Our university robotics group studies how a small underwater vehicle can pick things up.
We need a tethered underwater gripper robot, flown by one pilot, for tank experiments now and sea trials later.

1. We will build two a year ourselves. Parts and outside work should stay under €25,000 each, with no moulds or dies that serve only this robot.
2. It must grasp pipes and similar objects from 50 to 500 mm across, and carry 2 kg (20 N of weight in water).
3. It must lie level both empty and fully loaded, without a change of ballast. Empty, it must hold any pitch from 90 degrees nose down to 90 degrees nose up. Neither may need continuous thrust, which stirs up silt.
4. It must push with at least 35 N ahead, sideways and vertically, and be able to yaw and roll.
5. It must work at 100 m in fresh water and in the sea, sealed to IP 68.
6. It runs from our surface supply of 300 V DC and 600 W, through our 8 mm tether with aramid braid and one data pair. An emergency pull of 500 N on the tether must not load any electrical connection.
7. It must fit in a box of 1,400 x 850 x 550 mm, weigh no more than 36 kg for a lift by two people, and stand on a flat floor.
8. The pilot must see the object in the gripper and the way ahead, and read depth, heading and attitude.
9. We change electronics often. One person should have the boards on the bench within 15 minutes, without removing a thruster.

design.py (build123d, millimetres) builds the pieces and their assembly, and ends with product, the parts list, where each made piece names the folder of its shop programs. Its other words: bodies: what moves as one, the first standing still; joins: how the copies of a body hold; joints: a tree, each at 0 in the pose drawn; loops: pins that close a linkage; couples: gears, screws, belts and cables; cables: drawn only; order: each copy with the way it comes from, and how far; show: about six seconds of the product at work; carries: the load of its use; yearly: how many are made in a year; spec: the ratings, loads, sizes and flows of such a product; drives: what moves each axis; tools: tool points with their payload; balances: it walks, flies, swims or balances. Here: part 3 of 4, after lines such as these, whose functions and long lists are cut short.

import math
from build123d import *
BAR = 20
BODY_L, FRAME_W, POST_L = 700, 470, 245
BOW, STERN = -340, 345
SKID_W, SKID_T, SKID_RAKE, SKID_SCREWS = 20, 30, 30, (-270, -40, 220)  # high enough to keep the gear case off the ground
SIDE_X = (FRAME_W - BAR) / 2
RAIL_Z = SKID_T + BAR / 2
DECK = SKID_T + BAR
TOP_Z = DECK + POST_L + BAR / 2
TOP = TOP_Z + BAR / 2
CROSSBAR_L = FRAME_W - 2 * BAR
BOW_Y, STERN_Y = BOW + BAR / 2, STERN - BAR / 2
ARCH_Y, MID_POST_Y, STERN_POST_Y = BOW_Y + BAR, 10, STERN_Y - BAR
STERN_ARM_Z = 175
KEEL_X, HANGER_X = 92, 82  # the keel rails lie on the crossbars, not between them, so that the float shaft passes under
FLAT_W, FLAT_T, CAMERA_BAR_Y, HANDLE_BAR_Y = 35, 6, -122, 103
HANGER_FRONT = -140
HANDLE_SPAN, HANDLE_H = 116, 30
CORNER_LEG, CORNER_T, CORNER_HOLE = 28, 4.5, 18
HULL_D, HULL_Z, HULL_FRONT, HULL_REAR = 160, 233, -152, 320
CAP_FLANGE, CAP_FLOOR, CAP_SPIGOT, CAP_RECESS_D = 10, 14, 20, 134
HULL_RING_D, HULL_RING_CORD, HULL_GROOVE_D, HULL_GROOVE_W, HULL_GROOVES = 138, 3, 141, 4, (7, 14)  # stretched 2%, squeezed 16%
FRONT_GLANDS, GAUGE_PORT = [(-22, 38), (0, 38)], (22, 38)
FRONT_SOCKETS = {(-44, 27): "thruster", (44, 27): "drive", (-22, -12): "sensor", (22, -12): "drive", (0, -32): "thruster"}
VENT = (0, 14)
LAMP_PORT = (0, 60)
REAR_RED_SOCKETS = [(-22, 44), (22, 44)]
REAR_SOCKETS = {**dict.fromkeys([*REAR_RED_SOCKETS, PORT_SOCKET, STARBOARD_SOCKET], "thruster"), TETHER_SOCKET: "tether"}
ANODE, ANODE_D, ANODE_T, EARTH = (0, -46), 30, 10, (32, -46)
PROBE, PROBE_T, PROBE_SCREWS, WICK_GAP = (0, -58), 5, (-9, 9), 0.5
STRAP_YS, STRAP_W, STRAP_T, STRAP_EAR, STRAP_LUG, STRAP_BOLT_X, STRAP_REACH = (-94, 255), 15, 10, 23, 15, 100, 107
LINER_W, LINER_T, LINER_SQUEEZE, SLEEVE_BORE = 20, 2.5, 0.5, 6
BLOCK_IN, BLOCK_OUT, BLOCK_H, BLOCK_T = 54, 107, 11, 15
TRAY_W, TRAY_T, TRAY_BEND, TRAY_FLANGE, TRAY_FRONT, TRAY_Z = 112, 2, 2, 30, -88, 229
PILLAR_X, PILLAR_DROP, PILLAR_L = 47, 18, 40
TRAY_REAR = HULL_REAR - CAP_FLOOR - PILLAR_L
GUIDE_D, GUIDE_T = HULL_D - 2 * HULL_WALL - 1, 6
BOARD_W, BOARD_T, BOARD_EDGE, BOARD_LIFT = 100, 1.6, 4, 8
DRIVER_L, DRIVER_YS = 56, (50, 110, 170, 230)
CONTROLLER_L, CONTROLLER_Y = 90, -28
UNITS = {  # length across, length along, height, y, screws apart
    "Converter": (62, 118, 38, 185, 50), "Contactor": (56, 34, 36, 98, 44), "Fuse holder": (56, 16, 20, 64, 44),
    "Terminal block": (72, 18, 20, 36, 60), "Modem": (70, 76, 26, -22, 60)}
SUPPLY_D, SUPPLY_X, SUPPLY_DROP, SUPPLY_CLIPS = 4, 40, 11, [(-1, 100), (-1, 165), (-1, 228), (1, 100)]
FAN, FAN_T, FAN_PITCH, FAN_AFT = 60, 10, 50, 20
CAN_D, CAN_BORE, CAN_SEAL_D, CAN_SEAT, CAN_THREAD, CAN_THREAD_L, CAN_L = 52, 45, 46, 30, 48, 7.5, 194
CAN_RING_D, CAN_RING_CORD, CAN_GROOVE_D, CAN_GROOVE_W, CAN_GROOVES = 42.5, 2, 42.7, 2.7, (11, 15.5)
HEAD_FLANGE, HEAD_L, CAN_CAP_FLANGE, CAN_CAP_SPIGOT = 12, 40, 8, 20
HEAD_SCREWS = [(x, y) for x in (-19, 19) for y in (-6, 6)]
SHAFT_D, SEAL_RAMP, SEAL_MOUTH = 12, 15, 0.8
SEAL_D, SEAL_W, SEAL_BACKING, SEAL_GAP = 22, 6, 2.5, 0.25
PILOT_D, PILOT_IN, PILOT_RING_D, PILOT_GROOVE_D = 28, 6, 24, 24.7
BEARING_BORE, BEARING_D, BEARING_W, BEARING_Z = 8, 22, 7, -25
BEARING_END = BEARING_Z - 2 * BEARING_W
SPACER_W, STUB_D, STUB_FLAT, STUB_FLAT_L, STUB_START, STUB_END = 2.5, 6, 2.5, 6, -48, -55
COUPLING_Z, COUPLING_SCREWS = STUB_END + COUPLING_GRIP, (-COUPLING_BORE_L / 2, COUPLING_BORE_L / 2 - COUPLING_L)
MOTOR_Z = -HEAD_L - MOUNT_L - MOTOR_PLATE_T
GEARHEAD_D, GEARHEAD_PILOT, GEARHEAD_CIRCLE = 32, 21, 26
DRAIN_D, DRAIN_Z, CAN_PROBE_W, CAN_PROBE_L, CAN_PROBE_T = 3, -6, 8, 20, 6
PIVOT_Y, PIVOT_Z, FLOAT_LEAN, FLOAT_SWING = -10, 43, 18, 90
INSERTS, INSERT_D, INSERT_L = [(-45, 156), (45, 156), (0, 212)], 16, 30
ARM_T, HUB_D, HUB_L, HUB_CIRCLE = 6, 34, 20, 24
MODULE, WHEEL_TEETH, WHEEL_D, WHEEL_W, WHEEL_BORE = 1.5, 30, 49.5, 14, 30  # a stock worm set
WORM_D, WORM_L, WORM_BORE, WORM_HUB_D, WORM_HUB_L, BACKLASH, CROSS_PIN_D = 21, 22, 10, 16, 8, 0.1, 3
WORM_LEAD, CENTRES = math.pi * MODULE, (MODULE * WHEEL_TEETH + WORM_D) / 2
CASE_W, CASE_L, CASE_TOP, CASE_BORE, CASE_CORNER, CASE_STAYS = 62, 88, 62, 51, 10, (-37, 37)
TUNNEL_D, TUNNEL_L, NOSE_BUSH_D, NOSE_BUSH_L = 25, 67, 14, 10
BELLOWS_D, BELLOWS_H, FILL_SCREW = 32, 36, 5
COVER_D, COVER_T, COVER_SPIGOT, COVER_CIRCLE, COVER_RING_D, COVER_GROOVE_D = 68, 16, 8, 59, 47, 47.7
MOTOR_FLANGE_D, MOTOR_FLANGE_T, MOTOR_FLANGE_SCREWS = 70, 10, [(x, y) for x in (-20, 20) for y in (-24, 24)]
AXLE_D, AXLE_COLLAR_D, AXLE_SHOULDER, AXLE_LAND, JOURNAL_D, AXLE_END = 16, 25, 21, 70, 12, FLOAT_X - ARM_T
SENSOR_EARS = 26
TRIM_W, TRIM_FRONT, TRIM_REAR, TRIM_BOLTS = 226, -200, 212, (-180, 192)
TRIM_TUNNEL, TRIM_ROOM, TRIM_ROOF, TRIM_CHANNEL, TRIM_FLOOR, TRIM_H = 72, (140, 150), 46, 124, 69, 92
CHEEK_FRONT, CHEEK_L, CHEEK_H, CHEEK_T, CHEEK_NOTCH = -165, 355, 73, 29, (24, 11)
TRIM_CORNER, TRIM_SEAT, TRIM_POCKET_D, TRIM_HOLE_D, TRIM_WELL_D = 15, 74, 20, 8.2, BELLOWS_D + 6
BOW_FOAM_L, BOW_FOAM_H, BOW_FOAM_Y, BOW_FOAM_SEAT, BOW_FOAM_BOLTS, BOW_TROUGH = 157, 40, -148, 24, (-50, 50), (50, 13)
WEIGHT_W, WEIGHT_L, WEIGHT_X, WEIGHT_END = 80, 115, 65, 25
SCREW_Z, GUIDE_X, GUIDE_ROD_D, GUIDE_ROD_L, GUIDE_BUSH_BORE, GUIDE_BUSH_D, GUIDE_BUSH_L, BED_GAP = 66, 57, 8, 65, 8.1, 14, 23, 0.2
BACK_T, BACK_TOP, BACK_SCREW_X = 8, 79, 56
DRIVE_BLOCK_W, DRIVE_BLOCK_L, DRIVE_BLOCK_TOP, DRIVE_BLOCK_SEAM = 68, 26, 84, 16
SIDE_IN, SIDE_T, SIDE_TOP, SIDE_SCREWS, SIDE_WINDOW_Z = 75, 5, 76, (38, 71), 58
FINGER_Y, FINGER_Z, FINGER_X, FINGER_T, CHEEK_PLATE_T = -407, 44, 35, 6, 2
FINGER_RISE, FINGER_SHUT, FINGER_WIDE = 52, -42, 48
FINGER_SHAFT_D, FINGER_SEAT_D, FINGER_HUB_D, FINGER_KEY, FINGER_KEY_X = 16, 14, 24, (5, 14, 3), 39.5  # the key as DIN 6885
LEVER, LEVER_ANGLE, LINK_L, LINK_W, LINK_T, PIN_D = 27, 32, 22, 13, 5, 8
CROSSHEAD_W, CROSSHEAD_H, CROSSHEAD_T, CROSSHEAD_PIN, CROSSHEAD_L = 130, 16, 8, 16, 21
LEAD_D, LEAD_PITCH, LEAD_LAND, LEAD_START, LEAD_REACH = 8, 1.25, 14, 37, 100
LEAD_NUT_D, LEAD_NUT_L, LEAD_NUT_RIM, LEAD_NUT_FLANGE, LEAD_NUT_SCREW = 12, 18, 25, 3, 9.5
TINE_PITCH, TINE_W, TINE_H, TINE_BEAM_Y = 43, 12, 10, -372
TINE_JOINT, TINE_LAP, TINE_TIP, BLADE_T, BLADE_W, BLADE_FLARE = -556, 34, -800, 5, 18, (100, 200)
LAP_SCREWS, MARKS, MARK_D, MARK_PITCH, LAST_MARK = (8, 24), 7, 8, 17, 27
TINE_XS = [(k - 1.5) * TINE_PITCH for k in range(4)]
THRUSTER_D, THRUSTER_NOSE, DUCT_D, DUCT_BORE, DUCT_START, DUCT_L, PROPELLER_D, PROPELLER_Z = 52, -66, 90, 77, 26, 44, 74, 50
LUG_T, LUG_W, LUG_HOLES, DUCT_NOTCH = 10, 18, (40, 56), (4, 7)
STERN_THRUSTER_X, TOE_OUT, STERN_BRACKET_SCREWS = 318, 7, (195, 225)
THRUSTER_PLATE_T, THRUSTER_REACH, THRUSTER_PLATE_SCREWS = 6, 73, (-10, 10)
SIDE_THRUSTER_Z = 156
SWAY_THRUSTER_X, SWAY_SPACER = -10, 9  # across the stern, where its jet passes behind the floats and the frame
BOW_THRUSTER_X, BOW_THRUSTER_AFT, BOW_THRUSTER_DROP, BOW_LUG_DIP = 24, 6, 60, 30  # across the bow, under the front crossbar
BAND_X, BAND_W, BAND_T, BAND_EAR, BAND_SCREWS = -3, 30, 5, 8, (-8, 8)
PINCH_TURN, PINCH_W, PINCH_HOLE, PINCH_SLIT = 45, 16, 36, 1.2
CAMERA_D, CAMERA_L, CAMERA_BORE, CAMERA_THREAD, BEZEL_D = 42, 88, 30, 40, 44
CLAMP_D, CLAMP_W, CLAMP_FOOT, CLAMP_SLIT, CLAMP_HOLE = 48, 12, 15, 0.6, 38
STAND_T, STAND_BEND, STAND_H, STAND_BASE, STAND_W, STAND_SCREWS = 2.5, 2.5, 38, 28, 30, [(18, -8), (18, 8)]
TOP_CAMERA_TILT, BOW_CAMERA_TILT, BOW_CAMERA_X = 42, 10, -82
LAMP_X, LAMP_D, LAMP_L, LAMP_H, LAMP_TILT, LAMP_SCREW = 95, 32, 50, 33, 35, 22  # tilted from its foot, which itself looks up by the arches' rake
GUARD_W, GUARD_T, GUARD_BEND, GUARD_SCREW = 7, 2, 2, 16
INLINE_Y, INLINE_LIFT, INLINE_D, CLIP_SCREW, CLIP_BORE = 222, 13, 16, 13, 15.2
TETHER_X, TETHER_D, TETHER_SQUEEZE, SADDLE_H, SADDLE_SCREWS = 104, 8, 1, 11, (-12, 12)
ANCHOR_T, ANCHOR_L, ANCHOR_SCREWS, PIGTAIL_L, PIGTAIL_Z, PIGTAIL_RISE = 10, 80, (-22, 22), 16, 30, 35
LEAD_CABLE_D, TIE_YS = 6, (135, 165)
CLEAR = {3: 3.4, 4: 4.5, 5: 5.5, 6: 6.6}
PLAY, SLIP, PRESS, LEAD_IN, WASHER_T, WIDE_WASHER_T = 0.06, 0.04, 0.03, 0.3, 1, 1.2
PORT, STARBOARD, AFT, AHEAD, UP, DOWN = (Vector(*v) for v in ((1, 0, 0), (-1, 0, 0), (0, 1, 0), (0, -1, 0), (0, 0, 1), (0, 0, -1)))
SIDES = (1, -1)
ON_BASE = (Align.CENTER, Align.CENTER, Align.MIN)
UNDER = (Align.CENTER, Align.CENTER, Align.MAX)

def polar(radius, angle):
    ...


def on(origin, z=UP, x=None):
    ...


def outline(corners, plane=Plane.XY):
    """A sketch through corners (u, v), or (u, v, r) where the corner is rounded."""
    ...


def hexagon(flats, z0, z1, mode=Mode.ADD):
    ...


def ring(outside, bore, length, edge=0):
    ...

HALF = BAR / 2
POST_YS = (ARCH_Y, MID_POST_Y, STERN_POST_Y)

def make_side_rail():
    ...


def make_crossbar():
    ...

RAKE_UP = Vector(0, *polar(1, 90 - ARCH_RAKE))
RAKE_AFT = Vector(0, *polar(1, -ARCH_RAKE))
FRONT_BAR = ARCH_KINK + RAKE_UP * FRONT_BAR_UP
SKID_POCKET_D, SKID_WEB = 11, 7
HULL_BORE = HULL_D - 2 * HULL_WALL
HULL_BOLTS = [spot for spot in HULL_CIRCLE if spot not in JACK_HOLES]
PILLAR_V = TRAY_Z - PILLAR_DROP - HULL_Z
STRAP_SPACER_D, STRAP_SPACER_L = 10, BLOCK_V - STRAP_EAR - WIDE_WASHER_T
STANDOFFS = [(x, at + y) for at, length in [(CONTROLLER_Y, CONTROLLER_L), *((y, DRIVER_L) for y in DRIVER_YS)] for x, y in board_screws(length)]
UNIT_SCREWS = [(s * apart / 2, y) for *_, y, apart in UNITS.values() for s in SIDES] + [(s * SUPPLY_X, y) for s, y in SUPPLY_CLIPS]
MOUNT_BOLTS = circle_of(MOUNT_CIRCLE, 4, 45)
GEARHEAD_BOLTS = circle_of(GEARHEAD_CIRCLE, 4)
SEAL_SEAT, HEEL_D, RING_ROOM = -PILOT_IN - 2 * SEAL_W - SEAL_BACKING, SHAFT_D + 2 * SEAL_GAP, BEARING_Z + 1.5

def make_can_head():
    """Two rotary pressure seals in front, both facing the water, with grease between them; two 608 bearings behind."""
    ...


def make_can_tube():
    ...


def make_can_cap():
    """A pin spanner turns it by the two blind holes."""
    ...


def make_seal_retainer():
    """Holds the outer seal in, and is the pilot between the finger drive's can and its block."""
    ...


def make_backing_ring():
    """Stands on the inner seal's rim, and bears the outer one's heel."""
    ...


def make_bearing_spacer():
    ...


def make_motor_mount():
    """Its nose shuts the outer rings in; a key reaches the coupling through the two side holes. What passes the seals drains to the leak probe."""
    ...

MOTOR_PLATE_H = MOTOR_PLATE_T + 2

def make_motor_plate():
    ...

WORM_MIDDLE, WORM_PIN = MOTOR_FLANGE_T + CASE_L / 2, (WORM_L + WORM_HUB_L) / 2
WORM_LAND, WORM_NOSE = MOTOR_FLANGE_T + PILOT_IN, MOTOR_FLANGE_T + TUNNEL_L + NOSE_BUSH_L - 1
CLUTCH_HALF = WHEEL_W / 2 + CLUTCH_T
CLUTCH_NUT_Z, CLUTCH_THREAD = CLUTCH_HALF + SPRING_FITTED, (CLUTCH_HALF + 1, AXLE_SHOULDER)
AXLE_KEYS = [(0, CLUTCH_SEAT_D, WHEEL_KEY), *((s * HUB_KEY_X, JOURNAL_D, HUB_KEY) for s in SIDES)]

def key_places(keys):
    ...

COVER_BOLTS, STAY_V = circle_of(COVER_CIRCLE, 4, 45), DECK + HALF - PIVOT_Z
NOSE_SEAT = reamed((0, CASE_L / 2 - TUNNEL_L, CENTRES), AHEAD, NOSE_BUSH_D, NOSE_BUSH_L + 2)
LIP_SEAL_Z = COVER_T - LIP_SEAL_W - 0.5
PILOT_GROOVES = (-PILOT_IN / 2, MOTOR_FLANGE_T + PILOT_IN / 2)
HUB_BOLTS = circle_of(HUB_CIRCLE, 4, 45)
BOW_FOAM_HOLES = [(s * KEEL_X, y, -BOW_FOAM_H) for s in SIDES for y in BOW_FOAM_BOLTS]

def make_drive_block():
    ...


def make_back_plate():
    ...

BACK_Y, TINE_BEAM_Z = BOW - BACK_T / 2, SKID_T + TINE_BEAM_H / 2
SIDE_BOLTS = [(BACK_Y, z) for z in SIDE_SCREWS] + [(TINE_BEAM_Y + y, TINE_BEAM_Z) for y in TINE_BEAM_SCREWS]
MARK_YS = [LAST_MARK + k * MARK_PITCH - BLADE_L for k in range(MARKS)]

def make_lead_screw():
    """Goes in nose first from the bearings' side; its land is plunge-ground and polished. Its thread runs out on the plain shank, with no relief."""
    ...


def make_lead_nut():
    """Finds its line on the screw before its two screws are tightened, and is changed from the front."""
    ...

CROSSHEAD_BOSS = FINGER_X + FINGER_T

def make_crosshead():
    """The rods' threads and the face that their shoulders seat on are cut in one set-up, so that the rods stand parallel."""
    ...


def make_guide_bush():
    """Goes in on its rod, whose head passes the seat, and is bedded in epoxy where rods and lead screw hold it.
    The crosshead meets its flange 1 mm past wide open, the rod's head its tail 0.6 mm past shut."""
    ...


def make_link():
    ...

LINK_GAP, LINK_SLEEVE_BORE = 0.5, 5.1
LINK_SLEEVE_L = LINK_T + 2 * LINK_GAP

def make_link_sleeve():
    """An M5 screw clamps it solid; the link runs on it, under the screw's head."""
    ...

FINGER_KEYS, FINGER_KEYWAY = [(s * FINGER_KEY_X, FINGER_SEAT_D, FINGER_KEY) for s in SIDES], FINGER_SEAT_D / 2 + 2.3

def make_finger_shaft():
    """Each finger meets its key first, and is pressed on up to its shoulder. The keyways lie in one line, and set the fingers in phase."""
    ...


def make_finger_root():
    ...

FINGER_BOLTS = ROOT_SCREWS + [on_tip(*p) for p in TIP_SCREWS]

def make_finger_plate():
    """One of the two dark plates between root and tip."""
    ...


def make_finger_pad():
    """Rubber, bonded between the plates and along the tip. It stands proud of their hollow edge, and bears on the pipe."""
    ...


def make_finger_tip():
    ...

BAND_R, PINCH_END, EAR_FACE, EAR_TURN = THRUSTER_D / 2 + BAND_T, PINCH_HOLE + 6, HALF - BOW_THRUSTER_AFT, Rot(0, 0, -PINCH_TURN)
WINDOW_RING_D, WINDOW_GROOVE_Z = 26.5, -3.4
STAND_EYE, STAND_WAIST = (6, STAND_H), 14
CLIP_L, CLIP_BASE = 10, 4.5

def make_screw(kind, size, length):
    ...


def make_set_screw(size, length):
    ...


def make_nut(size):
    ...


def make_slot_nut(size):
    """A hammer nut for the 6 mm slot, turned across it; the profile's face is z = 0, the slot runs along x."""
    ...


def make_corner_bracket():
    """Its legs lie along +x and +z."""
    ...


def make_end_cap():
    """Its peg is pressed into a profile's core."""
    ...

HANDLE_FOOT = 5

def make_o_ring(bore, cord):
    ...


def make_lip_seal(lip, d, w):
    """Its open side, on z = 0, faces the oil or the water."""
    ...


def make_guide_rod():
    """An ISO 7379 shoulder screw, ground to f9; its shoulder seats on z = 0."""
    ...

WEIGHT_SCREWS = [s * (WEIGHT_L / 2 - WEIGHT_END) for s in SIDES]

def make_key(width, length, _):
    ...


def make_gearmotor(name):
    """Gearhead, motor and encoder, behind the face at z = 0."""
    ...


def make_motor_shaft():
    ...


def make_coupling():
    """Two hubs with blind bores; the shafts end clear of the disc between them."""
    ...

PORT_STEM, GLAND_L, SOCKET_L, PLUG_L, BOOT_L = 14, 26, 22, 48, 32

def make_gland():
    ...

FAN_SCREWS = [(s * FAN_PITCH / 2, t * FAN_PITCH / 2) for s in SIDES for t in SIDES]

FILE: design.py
def make_unit(name):
    """A power or signal unit that hangs under the tray by two M3 screws."""
    width, length, height, _, apart = UNITS[name]
    with BuildPart() as part:
        Box(width, length, height, align=UNDER)
        if name == "Converter":
            with Locations((0, 0, -height)):
                with GridLocations(5, 0, 8, 1):
                    Box(3.5, length, height / 2, align=ON_BASE, mode=Mode.SUBTRACT)
            with Locations(*(on((x, FAN_AFT + y, -height), DOWN) for x, y in FAN_SCREWS)):
                Hole(1.5, 8)
        else:
            chamfer(part.edges().group_by(Axis.Z)[0], 2)
        with Locations(*((s * apart / 2, 0) for s in SIDES)):
            Hole(1.5, 6)
    return part.part


PROBE_W = 2 * PROBE_SCREWS[1] + 8


def make_leak_probe():
    """Lies on a cap's floor. Its wick runs out over the spigot and down to the tube, so that it is wetted at any pitch."""
    wall, foot = -CAP_RECESS_D / 2 + 0.5 - PROBE[1], WICK_GAP - HULL_BORE / 2 - PROBE[1]
    lip = CAP_FLANGE + CAP_SPIGOT - CAP_FLOOR + 0.5
    with BuildPart() as part:
        Box(PROBE_W, 10, PROBE_T, align=ON_BASE)
        extrude(outline([(wall, 0), (0, 0), (0, 2), (wall + 2, 2), (wall + 2, lip + 3), (foot, lip + 3), (foot, lip), (wall, lip)], Plane.YZ), 4, both=True)
        with Locations(*((x, 0) for x in PROBE_SCREWS)):
            Hole(CLEAR[3] / 2)
    return part.part


def make_can_probe():
    """Sticks under a gearhead, about whose axis it is drawn; its wick lies on the can's floor."""
    with BuildPart() as part:
        with BuildSketch():
            Rectangle(CAN_PROBE_W, CAN_D / 2, align=(Align.CENTER, Align.MAX))
            Circle(GEARHEAD_D / 2 + CAN_PROBE_T, mode=Mode.INTERSECT)
            Circle(GEARHEAD_D / 2, mode=Mode.SUBTRACT)
        extrude(amount=-CAN_PROBE_L)
    return part.part


def make_supply_clip():
    """Hangs under the tray, and holds the 300 V cable clear of the hull."""
    with BuildPart() as part:
        Box(8, 8, SUPPLY_DROP + 4, align=UNDER)
        Hole(1.5, 6)
        with Locations(on((0, 0, -SUPPLY_DROP), AFT)):
            Hole(SUPPLY_D / 2 + 0.2)
    return part.part


def make_pillar():
    with BuildPart() as part:
        hexagon(8, 0, PILLAR_L)
        Cylinder(2, 6, align=UNDER)
        with Locations((0, 0, PILLAR_L)):
            Hole(2, 9)
    return part.part


# ---------------------------------------------------------------- places and order of assembly
PLACES, BODIES, JOINS, SCREWS = {}, {"frame": []}, [], {}
WASHERS = {"Washer M5": WASHER_T, "Wide washer": WIDE_WASHER_T, "Serrated washer": 0.4, "Bonded seal": 1}


class Bench:
    """The steps of one subassembly. Places and ways are given in its own frame, base."""

    def __init__(self, base=Location(), body="frame"):
        self.base, self.body, self.steps = base, body, []

    def point(self, spot):
        return tuple(round(v, 3) for v in (self.base * Pos(Vector(spot))).position)

    def way(self, way):
        return tuple(round(v, 5) for v in (self.base * Pos(Vector(way))).position - self.base.position)

    def copy(self, piece, place, body=None):
        PLACES.setdefault(piece, []).append(self.base * place)
        name = f"{piece}-{len(PLACES[piece])}"
        BODIES.setdefault(body or self.body, []).append(name)
        return name

    def step(self, names, way=UP, travel=80, **how):
        self.steps.append({"put": names, "from": self.way(way), "travel": travel, **how})
        return names

    def put(self, piece, place, way=UP, travel=80, body=None, join=None):
        name = self.copy(piece, place, body)
        self.step([name], way, travel)
        if join:
            JOINS.append([name, *join])
        return name

    def take(self, name, other, way=UP, travel=400):
        self.steps.append({"group": name, "steps": other.steps})
        self.step(["@" + name], way, travel)

    def screw_in(self, name, other, at, way, lead, turned, travel):
        self.steps.append({"group": name, "steps": other.steps})
        self.steps.append({"put": ["@" + name], "path": [self.way(way * turned), self.way(way * travel)], "lead": lead, "at": self.point(at)})

    def screws(self, kind, size, length, spots, way, body=None, clear=25, washer=False):
        if washer:
            spots = self.washers(spots, way, length + clear)
        SCREWS[piece := f"{kind} screw M{size}x{length}"] = (kind, size, length)
        return self.step([self.copy(piece, on(spot, way), body) for spot in spots], way, length + clear)

    def washers(self, spots, way, travel, piece="Washer M5"):
        self.step([self.copy(piece, on(spot, way)) for spot in spots], way, travel)
        return self.lifted(spots, way, WASHERS[piece])

    def nuts(self, size, spots, way, travel=12, body=None):
        return self.step([self.copy(f"Nut M{size}", on(spot, way), body) for spot in spots], way, travel)

    def slot_nuts(self, spots, way, slot, size=5):
        for spot in spots:
            self.step([self.copy(f"Slot nut M{size}", on(spot, way, slot))], way, 10, turn={"at": self.point(spot), "axis": self.way(way), "angle": 90})

    def o_rings(self, piece, places):
        self.steps.append({"put": [self.copy(piece, place) for place in places], "in_place": "opened"})

    def lifted(self, spots, way, height):
        return [Vector(spot) + way * height for spot in spots]


def can_probe(base):
    """The leak probe's place in a can: on the lower side, behind the motor's screws."""
    return on((0, 0, MOTOR_Z - 5), UP, PORT * round(Bench(base).way(AFT)[2]))


def drive_can(base, shaft, motor, rotor):
    """Builds one sealed can about its head's face, and gives its bench and the two parts of its gearmotor."""
    can = Bench(base)
    head = can.put("Can head", Pos())
    can.o_rings("Can O-ring", [Pos(0, 0, -HEAD_FLANGE - z) for z in CAN_GROOVES])
    can.put("Shaft seal", on((0, 0, SEAL_SEAT + SEAL_W), DOWN), UP, 25, join=(head, "press"))
    can.put("Backing ring", Pos(0, 0, SEAL_SEAT + SEAL_W), UP, 25)
    can.put("Shaft seal", on((0, 0, -PILOT_IN), DOWN), UP, 25, join=(head, "press"))
    axle = can.put(shaft, Pos(), DOWN, LEAD_REACH + HEAD_L + 5, rotor)
    for k in (1, 2):
        seat = Pos(0, 0, BEARING_Z - k * BEARING_W)
        outer, inner = can.step([can.copy("Bearing outer ring", seat), can.copy("Bearing inner ring", seat, rotor)], DOWN, 45)
        JOINS.extend([[outer, head, "press"], [inner, axle, "press"]])  # push fits at nominal size, which the nut and the motor mount secure
    can.put("Bearing spacer", Pos(0, 0, BEARING_END - SPACER_W), DOWN, 30, rotor)
    can.nuts(8, [(0, 0, BEARING_END - SPACER_W)], DOWN, 30, rotor)
    can.put("Motor mount", Pos(0, 0, -HEAD_L), DOWN, 40)
    can.put("Coupling", Pos(0, 0, COUPLING_Z), DOWN, 50, rotor)
    unit = Bench(base)
    parts = unit.step([unit.copy(motor, Pos(0, 0, MOTOR_Z)), unit.copy(motor + " shaft", Pos(0, 0, MOTOR_Z), rotor)])
    unit.put("Motor plate", Pos(0, 0, MOTOR_Z), UP, 30)
    unit.screws("Button", 3, 10, [(x, y, MOTOR_Z + MOTOR_PLATE_H) for x, y in GEARHEAD_BOLTS], UP)
    can.take(motor.lower(), unit, DOWN, 40)
    can.screws("Cap", 3, 50, [(x, y, MOTOR_Z) for x, y in MOUNT_BOLTS], DOWN)
    can.step([can.copy("Set screw M4x6", on((STUB_FLAT + 6, 0, COUPLING_Z + z), PORT), rotor) for z in COUPLING_SCREWS], PORT, 30)
    can.put("Can probe", can_probe(base), AHEAD * round(can.way(AFT)[2]), 15, join=(parts[0], "glue"))
    can.put("Can tube", on((0, 0, -HEAD_FLANGE), DOWN), DOWN, CAN_L)
    cap = Bench(base * on((0, 0, -CAN_BACK), DOWN))
    cap.put("Can cap", Pos())
    cap.o_rings("Can O-ring", [Pos(0, 0, -CAN_CAP_FLANGE - z) for z in CAN_GROOVES])
    cap.put("Gland", Pos(), UP, 20)
    can.take(motor.lower() + " cap", cap, DOWN, 40)
    return can, parts


def corner(bench, spot, first, second):
    """A corner bracket in the angle at spot, whose legs run along first and second."""
    seats = [(spot + first * CORNER_HOLE, second, first), (spot + second * CORNER_HOLE, first, second)]
    for seat, way, slot in seats:
        bench.slot_nuts([seat], way, slot)
    bench.put("Corner bracket", on(spot, second, first), (first + second).normalized(), 40)
    for seat, way, _ in seats:
        bench.screws("Button", 5, 10, [seat + way * CORNER_T], way)


def anode(bench, spot, way):
    bench.put("Anode", on(spot, way), way, 20)
    bench.screws("Button", 5, 16, [spot + way * ANODE_T], way)


CAN_BACK = HEAD_FLANGE + CAN_L + CAN_CAP_FLANGE
robot = Bench()

# Screws in tapped holes and slot nuts, the guide rods, the thin nuts and the clutch nut take medium thread-locker; all other nuts have nylon inserts.
# Screws that carry an anode or the earth go in dry. Zinc lies on bare metal: on the stern crossbar, the gear case, the tine beam and the rear cap.
# Bottom frame
RAILS = {-1: robot.put("Side rail", on((-SIDE_X, BOW, RAIL_Z), AFT, PORT))}
robot.step([robot.copy("Crossbar", on((-CROSSBAR_L / 2, y, RAIL_Z), PORT, AFT)) for y in (BOW_Y, STERN_Y)])
RAILS[1] = robot.put("Side rail", on((SIDE_X, BOW, RAIL_Z), AFT, PORT), PORT)
for s in SIDES:
    robot.screws("Flanged", 5, 30, [(s * FRAME_W / 2, y, RAIL_Z) for y in (BOW_Y, STERN_Y)], PORT * s)
    corner(robot, Vector(s * CROSSBAR_L / 2, STERN - BAR, RAIL_Z), STARBOARD * s, AHEAD)
    for y, way in ((BOW, AHEAD), (STERN, AFT)):
        robot.put("End cap", on((s * SIDE_X, y, RAIL_Z), way, PORT), way, 15, join=(RAILS[s], "press"))

# Gripper: drive, crosshead, fingers, side plates, tines
GRIP_CAN = on((0, BOW + DRIVE_BLOCK_L, SCREW_Z), AHEAD, PORT)
FINGER_AXIS = Vector(0, FINGER_Y, FINGER_Z)


def crosshead_at(opening):
    """The lever's pin and the crosshead's pin, with the fingers that much further open than drawn."""
    ahead, up = polar(LEVER, FINGER_RISE + LEVER_ANGLE + opening)
    pin = FINGER_AXIS + AHEAD * ahead + UP * up
    return pin, Vector(0, pin.Y + math.sqrt(LINK_L ** 2 - (SCREW_Z - pin.Z) ** 2), SCREW_Z)


FINGER_PIN, HEAD_PIN = crosshead_at(0)
drive, GRIP_MOTOR = drive_can(GRIP_CAN, "Lead screw", "Finger motor", "lead screw")
drive.put("Seal retainer", Pos(0, 0, -PILOT_IN), UP, LEAD_REACH + 10)
drive.base = Location()
drive.put("Drive block", on((0, BOW, 0), AFT, STARBOARD), AHEAD, LEAD_REACH + 10)
back = drive.put("Back plate", on((0, BOW, 0), AHEAD, PORT), AHEAD, 80)
drive.screws("Flat", 4, 40, [(x, BOW - BACK_T, SCREW_Z + y) for x, y in HEAD_SCREWS], AHEAD)
BACK_SEATS = [(s * BACK_SCREW_X, BOW, RAIL_Z) for s in SIDES]
robot.slot_nuts(BACK_SEATS, AHEAD, PORT)
robot.take("finger drive", drive, UP, 100)
robot.screws("Button", 5, 14, robot.lifted(BACK_SEATS, AHEAD, BACK_T), AHEAD, washer=True)
slide = Bench(Pos(HEAD_PIN + AFT * CROSSHEAD_PIN), "crosshead")
slide.put("Crosshead", Pos())
slide.put("Lead nut", on((0, -CROSSHEAD_L, 0), AHEAD, PORT), AHEAD, 30)
slide.screws("Button", 3, 10, [(s * LEAD_NUT_SCREW, -CROSSHEAD_L - LEAD_NUT_FLANGE, 0) for s in SIDES], AHEAD)
for s in SIDES:
    guide = Bench()
    guide.put("Guide rod", slide.base * on((s * GUIDE_X, 0, 0), AFT), body="crosshead")
    guide.put("Guide bush", on((s * GUIDE_X, BOW - BACK_T, SCREW_Z), AHEAD), AHEAD, GUIDE_ROD_L, join=(back, "glue"))
    slide.take(f"guide {s}", guide, AFT, 20)
# The epoxy goes on the bushes now; the motor draws the crosshead in and runs it from end to end before it sets
robot.take("crosshead", slide, AHEAD, GUIDE_ROD_L + 30)
hand, FINGER_OUT = Bench(body="fingers"), Vector(0, *polar(1, 180 - FINGER_RISE))
SPINDLE = on(FINGER_AXIS, PORT, FINGER_OUT)
spindle = hand.put("Finger shaft", SPINDLE)
hand.step([hand.copy("Finger key", SPINDLE * key) for key in key_places(FINGER_KEYS)], FINGER_OUT, 20)
for s in SIDES:
    finger = Bench(on(FINGER_AXIS + PORT * (s * (FINGER_X + FINGER_T / 2) + FINGER_T / 2), STARBOARD, FINGER_OUT), "fingers")
    finger.put("Finger plate", Pos(0, 0, -CHEEK_PLATE_T))
    root = finger.put("Finger root", Pos())
    finger.put("Finger pad", Pos(), join=(finger.put("Finger tip", Pos()), "glue"))
    finger.put("Finger plate", Pos(0, 0, FINGER_T))
    finger.screws("Button", 3, 14, [(*spot, -CHEEK_PLATE_T) for spot in FINGER_BOLTS], DOWN)
    finger.nuts(3, [(*spot, FINGER_T + CHEEK_PLATE_T) for spot in FINGER_BOLTS], UP)
    hand.take(f"finger {s}", finger, PORT * s, 60)
    JOINS.append([root, spindle, "press"])
robot.take("fingers", hand, AHEAD, 60)
for s, side in zip(SIDES, ("port", "starboard")):
    face = PORT * s * CROSSHEAD_BOSS
    robot.put("Link", on(HEAD_PIN + face + PORT * s * LINK_GAP, PORT * s, FINGER_PIN - HEAD_PIN), UP, 30, side + " link")
    for pin, body in ((HEAD_PIN, "crosshead"), (FINGER_PIN, "fingers")):
        robot.put("Link sleeve", on(pin + face, PORT * s), PORT * s, 20, body)
        robot.screws("Button", 5, 12, [pin + face + PORT * s * LINK_SLEEVE_L], PORT * s, body)
robot.put("Tine beam", Pos(0, TINE_BEAM_Y, TINE_BEAM_Z), DOWN)
for s in SIDES:
    plate = Bench()
    seat = plate.put("Side plate", on((s * (SIDE_IN + SIDE_T / 2) - SIDE_T / 2, 0, 0), PORT, AFT))
    plate.put("Small bush", on(FINGER_AXIS + PORT * s * SIDE_IN, STARBOARD * s), STARBOARD * s, 20, join=(seat, "press"))
    robot.take(f"side plate {s}", plate, PORT * s, 40)
    robot.screws("Button", 4, 12, [(s * (SIDE_IN + SIDE_T), *spot) for spot in SIDE_BOLTS], PORT * s)
robot.slot_nuts([(x, BOW_Y, SKID_T) for x in TINE_XS], DOWN, PORT, 4)
TINE_Z = SKID_T - TINE_H
robot.step([robot.copy("Tine bar", Pos(x, 0, TINE_Z)) for x in TINE_XS], DOWN)

robot.screws("Flat", 4, 14, [(x, BOW_Y, TINE_Z) for x in TINE_XS], DOWN)
robot.screws("Flat", 4, 16, [(x, TINE_BEAM_Y, TINE_Z) for x in TINE_XS], DOWN)
for k, x in enumerate(TINE_XS, 1):
    blade = Bench(Pos(x, TINE_JOINT, SKID_T - BLADE_T))
    blade.put("Tine facing", Pos(0, 0, BLADE_T), UP, 20, join=(blade.put("Tine blade", Pos()), "glue"))
    blade.screws("Button", 4, 5, [(0, y, BLADE_T) for y in MARK_YS], UP)
    robot.take(f"tine blade {k}", blade, AHEAD, 80)
robot.screws("Button", 3, 10, [(x, TINE_JOINT - y, SKID_T) for x in TINE_XS for y in LAP_SCREWS], UP)
anode(robot, Vector(0, TINE_BEAM_Y, SKID_T), DOWN)

# Gear case, float shaft and keel rails. The bronze bushes are reamed again once they are pressed in.
# With the compensator on, gear oil is pumped in at the fill screw until it leaves the bleed screw free of air, and on until the bellows holds 8 of its 10 ml: 70 ml in all.
CASE = Pos(0, PIVOT_Y, PIVOT_Z)
FLOAT_CAN = CASE * on((0, WORM_MIDDLE, CENTRES), AHEAD, STARBOARD)
PIVOT = CASE * Rot(FLOAT_LEAN, 0, 0)
AXLE = PIVOT * on((0, 0, 0), PORT, UP)
keel = Bench(CASE)
case = keel.put("Gear case", Pos())
keel.put("Nose bush", on(NOSE_SEAT["at"], AFT), AFT, TUNNEL_L + 20, join=(case, "press"))
axle = Bench(AXLE, "floats")
axle.put("Float shaft", Pos())
KEYS = key_places(AXLE_KEYS)
axle.put("Wheel key", KEYS[0], PORT, 20)
for piece, place in (("Clutch cheek", on((0, 0, -WHEEL_W / 2), DOWN, PORT)), ("Worm wheel", Pos()), ("Clutch cheek", Pos(0, 0, WHEEL_W / 2)),
                     ("Disc spring", Pos(0, 0, CLUTCH_HALF)), ("Clutch nut", Pos(0, 0, CLUTCH_NUT_Z))):
    axle.put(piece, place, UP, 150)
keel.take("float shaft", axle, PORT, AXLE_END + CASE_W)
for s in SIDES:
    cover = Bench(CASE * on((s * CASE_W / 2, 0, 0), PORT * s, AFT * s))
    seat = cover.put("Case cover", Pos())
    cover.o_rings("Cover O-ring", [Pos(0, 0, -COVER_SPIGOT / 2)])
    cover.put("Shaft bush", on((0, 0, -COVER_SPIGOT), DOWN), DOWN, 20, join=(seat, "press"))
    cover.put("Lip seal", Pos(0, 0, LIP_SEAL_Z), UP, 20, join=(seat, "press"))
    keel.take(f"cover {s}", cover, PORT * s, AXLE_END)
    keel.screws("Button", 4, 22, [(s * (CASE_W / 2 + COVER_T), y, z) for y, z in COVER_BOLTS], PORT * s)
SENSOR_X = -CASE_W / 2 - COVER_T
sensor = on((SENSOR_X, 0, 0), STARBOARD, AFT)
SENSOR = keel.step([keel.copy("Angle sensor", sensor), keel.copy("Angle sensor rotor", sensor * Pos(0, 0, 3), "floats")], STARBOARD, 90)
keel.screws("Button", 3, 10, [(SENSOR_X - 4, s * SENSOR_EARS, 0) for s in SIDES], STARBOARD)
JOINS.append([SENSOR[1], "Float shaft-1", "clamp"])
drive, FLOAT_MOTOR = drive_can(FLOAT_CAN, "Worm shaft", "Float motor", "worm")
flange = Bench(FLOAT_CAN)
flange.put("Motor flange", Pos())
flange.o_rings("Pilot O-ring", [Pos(0, 0, z) for z in PILOT_GROOVES])
drive.take("motor flange", flange, UP, WORM_NOSE + 10)
drive.screws("Flat", 4, 16, [(x, y, MOTOR_FLANGE_T) for x, y in HEAD_SCREWS], UP)
drive.put("Worm", Pos(0, 0, WORM_MIDDLE), UP, 60, "worm")
drive.put("Worm pin", on((-WORM_HUB_D / 2, 0, WORM_MIDDLE + WORM_PIN), PORT), PORT, 25, "worm", join=("Worm shaft-1", "press"))
keel.screw_in("float drive", drive, (0, 0, CENTRES), AFT, WORM_LEAD, 7 * WORM_LEAD, WORM_NOSE)
keel.screws("Cap", 4, 16, [(x, WORM_MIDDLE, CENTRES + z) for x, z in MOTOR_FLANGE_SCREWS], AFT)
keel.put("Compensator", Pos(0, 0, CASE_TOP), UP, 20)
keel.screws("Button", FILL_SCREW, 8, keel.washers([(0, 0, -COVER_D / 2)], DOWN, 20, "Bonded seal"), DOWN)
anode(keel, Vector(0, -CASE_L / 2, 0), AHEAD)
for s in SIDES:
    keel.step([keel.copy("Case stay", on((s * CASE_W / 2, y, STAY_V), PORT * s)) for y in CASE_STAYS], PORT * s)
    keel.put("Keel rail", on((s * KEEL_X, BOW - PIVOT_Y, STAY_V), AFT, PORT), PORT * s)
    keel.screws("Cap", 5, 90, keel.washers([(s * (KEEL_X + HALF), y, STAY_V) for y in CASE_STAYS], PORT * s, 20, "Wide washer"), PORT * s)
keel.base = Location()
for s, key in zip(SIDES, KEYS[1:]):
    keel.put("Hub key", AXLE * key, Bench(AXLE).way(PORT), 20, "floats")
    side = PIVOT * on((s * AXLE_END, 0, 0), PORT * s, AFT * s)
    arm, foam = Bench(side, "floats"), Bench(side * Pos(0, 0, ARM_T), "floats")
    seat = foam.put("Float", Pos())
    for spot in INSERTS:
        foam.put("Float insert", Pos(*spot), DOWN, 50, join=(seat, "glue"))
    foam.put("Float arm", Pos(0, 0, -ARM_T), DOWN)
    foam.screws("Button", 6, 16, [(*spot, -ARM_T) for spot in INSERTS], DOWN)
    arm.put("Arm hub", Pos(0, 0, -HUB_L) * Rot(0, 0, 90), UP, 40)
    arm.take(f"float {s}", foam, UP, 60)
    arm.screws("Button", 4, 12, [(*spot, ARM_T) for spot in [(0, 0)] + HUB_BOLTS], UP)
    keel.steps += arm.steps
KEEL_SEATS = [(s * KEEL_X, y, DECK) for s in SIDES for y in (BOW_Y, STERN_Y)]
robot.slot_nuts(KEEL_SEATS, UP, PORT)
robot.take("keel", keel, UP, 100)
robot.screws("Flanged", 5, 25, robot.lifted(KEEL_SEATS, UP, BAR), UP)

# Posts, arches, front crossbar, stern arms and skids
ARCHES = {}
for s in SIDES:
    x = s * SIDE_X
    robot.step([robot.copy("Post", Pos(x, y, DECK)) for y in POST_YS[1:]], PORT * s)
    ARCHES[s] = robot.put("Arch", Pos(x, 0, 0), PORT * s)
    robot.put("End cap", on((x, STERN, TOP_Z), AFT, PORT), AFT, 15, join=(ARCHES[s], "press"))
    robot.screws("Flanged", 5, 30, [(x, y, SKID_T) for y in POST_YS], DOWN)
    robot.screws("Flanged", 5, 30, [(x, y, TOP) for y in POST_YS[1:]], UP)
    seats = [(x, y, SKID_T) for y in SKID_SCREWS]
    robot.slot_nuts(seats, DOWN, AFT)
    robot.put("Skid", Pos(x, 0, 0), DOWN)
    robot.screws("Button", 5, 12, robot.lifted(seats, DOWN, SKID_WEB), DOWN)
robot.put("Crossbar", on(FRONT_BAR + STARBOARD * CROSSBAR_L / 2, PORT, RAKE_AFT), -RAKE_AFT, 40)
for s in SIDES:
    robot.screws("Flanged", 5, 30, [FRONT_BAR + PORT * s * FRAME_W / 2], PORT * s)
    corner(robot, FRONT_BAR + PORT * s * CROSSBAR_L / 2 - RAKE_UP * HALF, STARBOARD * s, -RAKE_UP)
    robot.put("Stanchion", Pos(s * KEEL_X, STERN_POST_Y, DECK + BAR))
    robot.screws("Flanged", 5, 30, [(s * KEEL_X, STERN_POST_Y, DECK)], DOWN)
    seats = [(s * x, STERN - BAR, STERN_ARM_Z) for x in (KEEL_X, SIDE_X)]
    robot.slot_nuts(seats, AFT, UP)
    robot.put("Stern arm", on((s * (KEEL_X - HALF), STERN_Y, STERN_ARM_Z), PORT * s, AFT), AFT)
    robot.screws("Flanged", 5, 25, robot.lifted(seats, AFT, BAR), AFT)
ARM_TOP = STERN_ARM_Z + HALF

# Thrusters
THRUSTERS = {}


def thruster(bench, name, place, face):
    """Bolts a thruster by its lug to a bracket, which lies on its side face, +1 or -1 along its y."""
    unit = Bench(place)
    parts = unit.step([unit.copy("Thruster", Pos()), unit.copy("Propeller", Pos(0, 0, PROPELLER_Z), name + " propeller")], AHEAD * face, 60)
    unit.screws("Button", 4, 22, [(r, -face * LUG_T / 2, 0) for r in LUG_HOLES], AHEAD * face)
    unit.nuts(4, [(r, face * (LUG_T / 2 + THRUSTER_PLATE_T), 0) for r in LUG_HOLES], AFT * face)
    bench.steps += unit.steps
    THRUSTERS[name] = (unit, parts)


def plate_thruster(name, seat, out, reach, slot, flow, spacer=0):
    """A thruster on its plate, at the face seat of a profile; reach leads from there to the thruster's axis."""
    seats = [seat + slot * k for k in THRUSTER_PLATE_SCREWS]
    robot.slot_nuts(seats, out, slot)
    if spacer:
        robot.step([robot.copy("Plate spacer", on(spot, out)) for spot in seats], out, 30)
    bench, top = Bench(), spacer + THRUSTER_PLATE_T
    bench.put("Thruster plate", on(seat + out * spacer, out, reach))
    thruster(bench, name, on(seat + reach + out * (top + LUG_T / 2), flow, -reach), round(flow.cross(reach.normalized()).dot(out)))
    robot.take(name + " thruster", bench, out, 70)
    robot.screws("Button", 5, 20 if spacer else 12, robot.lifted(seats, out, top), out, clear=25 if spacer else 90, washer=not spacer)


plate_thruster("sway", Vector(SWAY_THRUSTER_X, STERN, RAIL_Z), AFT, UP * THRUSTER_REACH, PORT, STARBOARD, SWAY_SPACER)
BOW_AXIS = FRONT_BAR + RAKE_AFT * BOW_THRUSTER_AFT - RAKE_UP * BOW_THRUSTER_DROP
unit = Bench(on(BOW_AXIS + PORT * BOW_THRUSTER_X, PORT, Vector(0, *polar(1, -BOW_LUG_DIP))))
THRUSTERS["bow"] = (unit, unit.step([unit.copy("Thruster", Pos()), unit.copy("Propeller", Pos(0, 0, PROPELLER_Z), "bow propeller")]))
band = Bench(on(BOW_AXIS + PORT * BAND_X, PORT, RAKE_AFT) * EAR_TURN.inverse())
band.steps = unit.steps
band.put("Thruster clamp", Pos(), DOWN, 90, join=(THRUSTERS["bow"][1][0], "clamp"))
band.screws("Cap", 4, 16, [(-PINCH_W / 2, PINCH_HOLE, z) for z in BAND_SCREWS], STARBOARD)
BAND_SEATS = [FRONT_BAR + RAKE_AFT * HALF + PORT * (BAND_X + x) for x in BAND_SCREWS]
robot.slot_nuts(BAND_SEATS, RAKE_AFT, PORT)
robot.take("bow thruster", band, AFT, 110)
robot.screws("Button", 5, 14, robot.lifted(BAND_SEATS, RAKE_AFT, BAND_EAR), RAKE_AFT, washer=True)
for s, side in zip(SIDES, ("port", "starboard")):
    plate_thruster(side, Vector(s * SIDE_X, MID_POST_Y - HALF, SIDE_THRUSTER_Z), AHEAD, PORT * s * THRUSTER_REACH, UP, DOWN)
    seats = [(s * x, STERN_Y, ARM_TOP) for x in STERN_BRACKET_SCREWS]
    robot.slot_nuts(seats, UP, PORT)
    robot.put("Stern bracket", on((0, STERN_Y, ARM_TOP + THRUSTER_PLATE_T * (s < 0)), UP * s, PORT * s), AFT, 40)
    robot.screws("Button", 5, 12, robot.lifted(seats, UP, THRUSTER_PLATE_T), UP, washer=True)
    sideways, along = polar(1, TOE_OUT)
    centre = (s * STERN_THRUSTER_X, STERN_Y - along * sum(LUG_HOLES) / 2, ARM_TOP + THRUSTER_PLATE_T + LUG_T / 2)
    thruster(robot, "stern " + side, on(centre, (s * along, sideways, 0), (-s * sideways, along, 0)), -s)
SADDLE_SEATS = [(TETHER_X + x, STERN_Y, ARM_TOP) for x in SADDLE_SCREWS]
robot.slot_nuts(SADDLE_SEATS, UP, PORT)
robot.put("Tether saddle", Pos(TETHER_X, STERN_Y, ARM_TOP))
robot.screws("Button", 5, 16, robot.lifted(SADDLE_SEATS, UP, SADDLE_H), UP)

# Trim foam and weights
TRIM_SEATS = [(s * KEEL_X, y, DECK + BAR) for s in SIDES for y in TRIM_BOLTS]
robot.slot_nuts(TRIM_SEATS, UP, AFT)
block = robot.put("Trim foam", Pos(0, 0, DECK + BAR), UP, 260)
for s in SIDES:
    robot.put("Foam cheek", on((s * TRIM_W / 2, CHEEK_FRONT, DECK + BAR + TRIM_H + CHEEK_H / 2), STARBOARD * s, AFT), UP, 160, join=(block, "glue"))
robot.step([robot.copy("Foam sleeve", Pos(spot)) for spot in TRIM_SEATS], UP, 110)
robot.screws("Cap", 5, 80, robot.washers(robot.lifted(TRIM_SEATS, UP, TRIM_SEAT), UP, 40, "Wide washer"), UP)
BOW_FOAM_SEATS = [(x, BOW_FOAM_Y + y, DECK) for x, y, _ in BOW_FOAM_HOLES]
robot.slot_nuts(BOW_FOAM_SEATS, DOWN, AFT)
robot.put("Bow foam", Pos(0, BOW_FOAM_Y, DECK), DOWN)
robot.step([robot.copy("Bow sleeve", on(spot, DOWN)) for spot in BOW_FOAM_SEATS], DOWN, 50)
robot.screws("Button", 5, 30, robot.washers(robot.lifted(BOW_FOAM_SEATS, DOWN, BOW_FOAM_SEAT), DOWN, 40, "Wide washer"), DOWN)
WEIGHT_SEATS = [(s * WEIGHT_X + x, STERN_Y, SKID_T) for s in SIDES for x in WEIGHT_SCREWS]
robot.slot_nuts(WEIGHT_SEATS, DOWN, PORT)
robot.step([robot.copy("Trim weight", Pos(s * WEIGHT_X, STERN_Y, SKID_T)) for s in SIDES], DOWN)
robot.screws("Button", 5, 25, robot.lifted(WEIGHT_SEATS, DOWN, BAR), DOWN)

# Electronics tray on the rear cap, and the hull. For service the top crossbar comes off by its four screws, and cap and tray draw out aft.
FRONT_CAP, REAR_CAP = on((0, HULL_FRONT, HULL_Z), AHEAD, PORT), on((0, HULL_REAR, HULL_Z), AFT, STARBOARD)
tray = Bench(Pos(0, 0, TRAY_Z))
sheet = tray.put("Tray", Pos())
JOINS += [[name, sheet, "press"] for name in tray.step([tray.copy("Standoff", Pos(*spot)) for spot in STANDOFFS], DOWN, 15)]
tray.put("Guide ring", on((0, TRAY_FRONT, HULL_Z - TRAY_Z), AHEAD, PORT), AHEAD)
tray.screws("Button", 4, 14, [(s * PILLAR_X, TRAY_FRONT - GUIDE_T, -PILLAR_DROP) for s in SIDES], AHEAD)
tray.nuts(4, [(s * PILLAR_X, TRAY_FRONT + TRAY_T, -PILLAR_DROP) for s in SIDES], AFT)
rear, front = Bench(REAR_CAP), Bench(FRONT_CAP)
EARTH_LUG, LEAK_PROBE = on((*EARTH, -CAP_FLOOR), DOWN, STARBOARD), on((*PROBE, -CAP_FLOOR), DOWN, STARBOARD)
SOCKETS = {"thruster": "Socket", "sensor": "Sensor socket", "drive": "Drive socket", "tether": "Tether socket"}
PLUGS = {"thruster": "Plug", "sensor": "Sensor plug", "drive": "Drive plug", "tether": "Tether plug"}
for bench, piece, sockets in ((rear, "Rear cap", REAR_SOCKETS), (front, "Front cap", FRONT_SOCKETS)):
    bench.put(piece, Pos())
    bench.o_rings("Hull O-ring", [Pos(0, 0, -CAP_FLANGE - z) for z in HULL_GROOVES])
    bench.step([bench.copy(SOCKETS[kind], Pos(*spot)) for spot, kind in sockets.items()], UP, 20)
    bench.put("Earth lug", EARTH_LUG, DOWN, 30)
    bench.screws("Button", 4, 8, [(*EARTH, -CAP_FLOOR - WASHER_T)], DOWN)
    bench.put("Leak probe", LEAK_PROBE, DOWN, 30)
    bench.screws("Button", 3, 10, [(PROBE[0] + x, PROBE[1], -CAP_FLOOR - PROBE_T) for x in PROBE_SCREWS], DOWN)
front.step([front.copy("Gland", Pos(*spot)) for spot in [*FRONT_GLANDS, LAMP_PORT]], UP, 20)
front.put("Depth gauge", Pos(*GAUGE_PORT), UP, 20)
anode(rear, Vector(*ANODE), UP)
rear.step([rear.copy("Pillar", on((s * PILLAR_X, PILLAR_V, -CAP_FLOOR), DOWN)) for s in SIDES], DOWN, 40)
rear.take("tray", tray, DOWN, 40)
tray.steps = rear.steps
tray.screws("Button", 4, 8, [(s * PILLAR_X, TRAY_REAR - TRAY_T, -PILLAR_DROP) for s in SIDES], AHEAD)
tray.step([tray.copy(name, Pos(0, unit[3], 0)) for name, unit in UNITS.items()], DOWN)
tray.step([tray.copy("Supply clip", Pos(s * SUPPLY_X, y, 0)) for s, y in SUPPLY_CLIPS], DOWN)
tray.screws("Button", 3, 6, [(*spot, TRAY_T) for spot in UNIT_SCREWS], UP)
FAN_SEAT = Vector(0, UNITS["Converter"][3] + FAN_AFT, -UNITS["Converter"][2])
tray.put("Fan", on(FAN_SEAT, DOWN, PORT), DOWN)
tray.screws("Button", 3, 16, [FAN_SEAT + Vector(x, y, -FAN_T) for x, y in FAN_SCREWS], DOWN)
tray.step([tray.copy("Controller board", Pos(0, CONTROLLER_Y, BOARD_LIFT)), *(tray.copy("Driver board", Pos(0, y, BOARD_LIFT)) for y in DRIVER_YS)])
tray.screws("Button", 3, 6, [(*spot, BOARD_LIFT + BOARD_T) for spot in STANDOFFS], UP)
hull = Bench()
tube = hull.put("Hull tube", on((0, HULL_FRONT + CAP_FLANGE, HULL_Z), AFT, PORT))
for y in STRAP_YS:
    hull.put("Strap liner", on((0, y - LINER_W / 2, HULL_Z), AFT), AFT if y > 0 else AHEAD, 100, join=(tube, "glue"))
for name, bench, way, travel in (("rear cap", rear, AFT, 440), ("front cap", front, AHEAD, 50)):
    hull.take(name, bench, way, travel)
    # The washers' teeth cut through the anodising, so that the screws bond each cap to the tube
    hull.screws("Cap", 3, 16, hull.washers([bench.point((x, y, 0)) for x, y in HULL_BOLTS], way, 20, "Serrated washer"), way)
hull.put("Vent plug", FRONT_CAP * Pos(*VENT), AHEAD, 50)

# Top deck: the hull hangs from it, and it closes the frame
deck = Bench()
deck.put("Top crossbar", on((-CROSSBAR_L / 2, STERN_Y, TOP_Z), PORT, AFT))
deck.step([deck.copy("Hanger rail", on((s * HANGER_X, HANGER_FRONT, TOP_Z), AFT, PORT)) for s in SIDES], AHEAD)
deck.screws("Flanged", 5, 30, [(s * HANGER_X, STERN, TOP_Z) for s in SIDES], AFT)
for piece, y in (("Camera bar", CAMERA_BAR_Y), ("Handle bar", HANDLE_BAR_Y)):
    seats = [(s * HANGER_X, y, TOP) for s in SIDES]
    deck.slot_nuts(seats, UP, AFT)
    deck.put(piece, Pos(0, y, TOP))
    deck.screws("Button", 5, 12, deck.lifted(seats, UP, FLAT_T), UP, washer=True)
for end, y in zip(("Front", "Rear"), STRAP_YS):
    yoke, seats = Bench(), [(s * HANGER_X, y, TOP) for s in SIDES]
    yoke.put(end + " tie rod", on((0, y, TOP + BLOCK_H / 2), PORT))
    for s in SIDES:
        yoke.put(end + " hanger block", on((0, y + s * BLOCK_T / 2, HULL_Z), AHEAD * s, PORT * s), PORT * s, 30)
    deck.slot_nuts(seats, UP, AFT)
    deck.take(end.lower() + " yoke", yoke, UP, 80)
    deck.screws("Button", 5, 16, deck.lifted(seats, UP, BLOCK_H), UP)
deck.take("hull", hull, DOWN, 100)
for y in STRAP_YS:
    deck.step([deck.copy("Strap spacer", on((s * STRAP_BOLT_X, y, TOP), DOWN)) for s in SIDES], DOWN)
    deck.washers([(s * STRAP_BOLT_X, y, TOP - STRAP_SPACER_L) for s in SIDES], DOWN, 40, "Wide washer")
    deck.put("Hull strap", on((0, y + STRAP_W / 2, HULL_Z), AHEAD, PORT), DOWN, 130)
    deck.screws("Cap", 5, 80, [(s * STRAP_BOLT_X, y, TOP + BLOCK_H) for s in SIDES], UP)
DECK_SEATS = [(s * SIDE_X, y, TOP) for s in SIDES for y in (CAMERA_BAR_Y, HANDLE_BAR_Y)]
robot.slot_nuts(DECK_SEATS, UP, AFT)
robot.take("deck", deck, UP, 200)
robot.screws("Button", 5, 12, robot.lifted(DECK_SEATS, UP, FLAT_T), UP, washer=True)
for s in SIDES:
    robot.screws("Flanged", 5, 30, [(s * FRAME_W / 2, STERN_Y, TOP_Z)], PORT * s)
robot.put("Handle", Pos(0, HANDLE_BAR_Y, TOP + FLAT_T))
robot.screws("Cap", 5, 12, robot.washers([(s * HANDLE_SPAN / 2, HANDLE_BAR_Y, TOP + FLAT_T + HANDLE_FOOT) for s in SIDES], UP, 20, "Wide washer"), UP)

# Cameras
CAMERAS = {}


def camera(name, eye, tilt, hanging, gland, ahead):
    """A camera in its ring clamp, whose foot is bolted at eye; it looks down by tilt, and its window stands that far ahead of the ring."""
    look = Vector(0, *polar(1, 180 + tilt))
    foot = Vector(0, *polar(1, 90 + tilt if hanging else tilt - 90))
    clamp = on(eye - foot * CLAMP_HOLE, look, look.cross(foot))
    bench, plug = Bench(clamp * Pos(0, 0, ahead)), Bench(clamp * Pos(0, 0, ahead))
    housing = bench.put("Camera housing", Pos())
    bench.put("Camera module", Pos(), UP, 70, join=(housing, "glue"))  # with silicone, which lets go for service
    plug.put("Window", Pos())
    plug.o_rings("Window O-ring", [Pos(0, 0, WINDOW_GROOVE_Z)])
    bench.take(name + " window", plug, UP, 20)
    bench.put("Bezel", Pos(), UP, 20)
    bench.put(gland, on((0, 0, -CAMERA_L), DOWN), DOWN, 20)
    bench.put("Ring clamp", Pos(0, 0, -ahead), DOWN, 130, join=(housing, "clamp"))
    CAMERAS[name] = bench
    return bench


STAND = Vector(CLAMP_FOOT / 2, CAMERA_BAR_Y, TOP + FLAT_T)
robot.put("Camera stand", Pos(STAND))
robot.screws("Button", 4, 8, [STAND + Vector(x, y, STAND_T) for x, y in STAND_SCREWS], UP)
eye = STAND + Vector(-CLAMP_FOOT / 2, *STAND_EYE)
top_camera = camera("top camera", eye, TOP_CAMERA_TILT, False, "Booted gland", 28)
top_camera.put("Camera guard", Pos(0, 0, -CAMERA_L), AFT, 20)
top_camera.screws("Button", 3, 6, [(0, GUARD_SCREW, -CAMERA_L - GUARD_T)], DOWN)
robot.take("top camera", top_camera, STARBOARD, 60)
robot.screws("Button", 5, 25, [eye + STARBOARD * CLAMP_FOOT / 2], STARBOARD)
robot.nuts(5, [eye + PORT * (CLAMP_FOOT / 2 + STAND_T)], PORT)
heel = FRONT_BAR - RAKE_UP * HALF + PORT * BOW_CAMERA_X
eye = heel - RAKE_UP * CORNER_HOLE + STARBOARD * CLAMP_FOOT / 2
robot.slot_nuts([heel + PORT * CORNER_HOLE], -RAKE_UP, PORT)
robot.put("Corner bracket", on(heel, -RAKE_UP, PORT), AHEAD, 60)
robot.screws("Button", 5, 10, [heel + PORT * CORNER_HOLE - RAKE_UP * CORNER_T], -RAKE_UP)
robot.take("bow camera", camera("bow camera", eye, BOW_CAMERA_TILT, True, "Gland", 22), Vector(0, *polar(1, 180 + BOW_CAMERA_TILT)), 140)
robot.screws("Button", 5, 30, [eye + STARBOARD * CLAMP_FOOT / 2], STARBOARD, washer=True)
robot.nuts(5, robot.washers([eye + PORT * (CLAMP_FOOT / 2 + CORNER_T)], PORT, 30), PORT)

# Lamp, on top of the front crossbar
LAMP_SEAT = FRONT_BAR + RAKE_UP * HALF + PORT * LAMP_X
LAMP, LAMP_SEATS = on(LAMP_SEAT, RAKE_UP, PORT), [LAMP_SEAT + PORT * s * LAMP_SCREW for s in SIDES]
robot.slot_nuts(LAMP_SEATS, RAKE_UP, PORT)
robot.put("Lamp", LAMP, RAKE_UP)
robot.screws("Button", 5, 10, robot.lifted(LAMP_SEATS, RAKE_UP, CORNER_T), RAKE_UP)

# The tether goes on last, and comes off from astern: two screws, the saddle and its plug
ANCHOR, ANCHOR_SEATS = on((0, STERN, TOP_Z), AFT, PORT), [(x, STERN, TOP_Z) for x in ANCHOR_SCREWS]
robot.slot_nuts(ANCHOR_SEATS, AFT, PORT)
robot.put("Tether termination", ANCHOR, AFT, 100)
robot.screws("Button", 5, 16, robot.lifted(ANCHOR_SEATS, AFT, ANCHOR_T), AFT, washer=True)

# Plugs of the harness
for cap, sockets, way in ((REAR_CAP, REAR_SOCKETS, AFT), (FRONT_CAP, FRONT_SOCKETS, AHEAD)):
    for spot, kind in sockets.items():
        robot.put(PLUGS[kind], cap * Pos(*spot, SOCKET_L), way, 20)
        sleeve = "Tether sleeve" if kind == "tether" else "Plug sleeve" if spot in REAR_RED_SOCKETS else "Locking sleeve"
        robot.put(sleeve, cap * Pos(*spot), way, 62)
for s in SIDES:
    spot = Vector(s * SIDE_X, INLINE_Y, TOP)
    robot.slot_nuts([spot + AHEAD * CLIP_SCREW], UP, AFT)
    clip = robot.put("Connector clip", Pos(spot))
    robot.screws("Button", 5, 10, [spot + AHEAD * CLIP_SCREW + UP * CLIP_BASE], UP)
    place = on(spot + UP * INLINE_LIFT, AFT)
    names = robot.step([robot.copy("Inline connector", place), robot.copy("Inline sleeve", place * Pos(0, 0, 14))], AFT, 20)
    JOINS.append([names[0], clip, "press"])
    ties = [robot.copy("Cable tie", on((s * SIDE_X, y, TOP_Z), AHEAD, PORT)) for y in TIE_YS]
    robot.steps.append({"put": ties, "in_place": "tied"})
    JOINS += [[tie, ARCHES[s], "clamp"] for tie in ties]  # drawn tight round the rail and a side thruster's lead


def copies(piece, part):
    return [place * part for place in PLACES[piece]]


if __name__ == "__main__":
    assembly = Compound(children=[
        *copies("Side rail", make_side_rail()),  # Side rail
        *copies("Crossbar", make_crossbar()),  # Crossbar
        *copies("Flanged screw M5x30", make_screw("Flanged", 5, 30)),  # Flanged screw M5x30
        *copies("Slot nut M5", make_slot_nut(5)),  # Slot nut M5
        *copies("Corner bracket", make_corner_bracket()),  # Corner bracket
        *copies("Button screw M5x10", make_screw("Button", 5, 10)),  # Button screw M5x10
        *copies("End cap", make_end_cap()),  # End cap
        *copies("Can head", make_can_head()),  # Can head
        *copies("Can O-ring", make_o_ring(CAN_RING_D, CAN_RING_CORD)),  # Can O-ring
        *copies("Shaft seal", make_lip_seal(SHAFT_D, SEAL_D, SEAL_W)),  # Shaft seal
        *copies("Backing ring", make_backing_ring()),  # Backing ring
        *copies("Seal retainer", make_seal_retainer()),  # Seal retainer
        *copies("Lead screw", make_lead_screw()),  # Lead screw
        *copies("Bearing outer ring", ring(BEARING_D, 12.5, BEARING_W, 0.3)),  # Bearing outer ring
        *copies("Bearing inner ring", ring(12.5, BEARING_BORE, BEARING_W)),  # Bearing inner ring
        *copies("Bearing spacer", make_bearing_spacer()),  # Bearing spacer
        *copies("Nut M8", make_nut(8)),  # Nut M8
        *copies("Motor mount", make_motor_mount()),  # Motor mount
        *copies("Coupling", make_coupling()),  # Coupling
        *copies("Finger motor", make_gearmotor("Finger motor")),  # Finger motor
        *copies("Finger motor shaft", make_motor_shaft()),  # Finger motor shaft
        *copies("Motor plate", make_motor_plate()),  # Motor plate
        *copies("Button screw M3x10", make_screw("Button", 3, 10)),  # Button screw M3x10
        *copies("Cap screw M3x50", make_screw("Cap", 3, 50)),  # Cap screw M3x50
        *copies("Set screw M4x6", make_set_screw(4, 6)),  # Set screw M4x6
        *copies("Can probe", make_can_probe()),  # Can probe
        *copies("Can tube", make_can_tube()),  # Can tube
        *copies("Can cap", make_can_cap()),  # Can cap
        *copies("Gland", make_gland()),  # Gland
        *copies("Drive block", make_drive_block()),  # Drive block
        *copies("Back plate", make_back_plate()),  # Back plate
        *copies("Flat screw M4x40", make_screw("Flat", 4, 40)),  # Flat screw M4x40
        *copies("Guide bush", make_guide_bush()),  # Guide bush
        *copies("Washer M5", ring(10, 5.3, WASHER_T)),  # Washer M5
        *copies("Button screw M5x14", make_screw("Button", 5, 14)),  # Button screw M5x14

        *copies("Crosshead", make_crosshead()),  # Crosshead
        *copies("Lead nut", make_lead_nut()),  # Lead nut
        *copies("Guide rod", make_guide_rod()),  # Guide rod
        *copies("Finger shaft", make_finger_shaft()),  # Finger shaft
        *copies("Finger plate", make_finger_plate()),  # Finger plate
        *copies("Finger root", make_finger_root()),  # Finger root
        *copies("Finger tip", make_finger_tip()),  # Finger tip
        *copies("Button screw M3x14", make_screw("Button", 3, 14)),  # Button screw M3x14
        *copies("Nut M3", make_nut(3)),  # Nut M3
        *copies("Finger pad", make_finger_pad()),  # Finger pad
        *copies("Finger key", make_key(*FINGER_KEY)),  # Finger key
        *copies("Link", make_link()),  # Link
        *copies("Link sleeve", make_link_sleeve()),  # Link sleeve
        *copies("Button screw M5x12", make_screw("Button", 5, 12)),  # Button screw M5x12
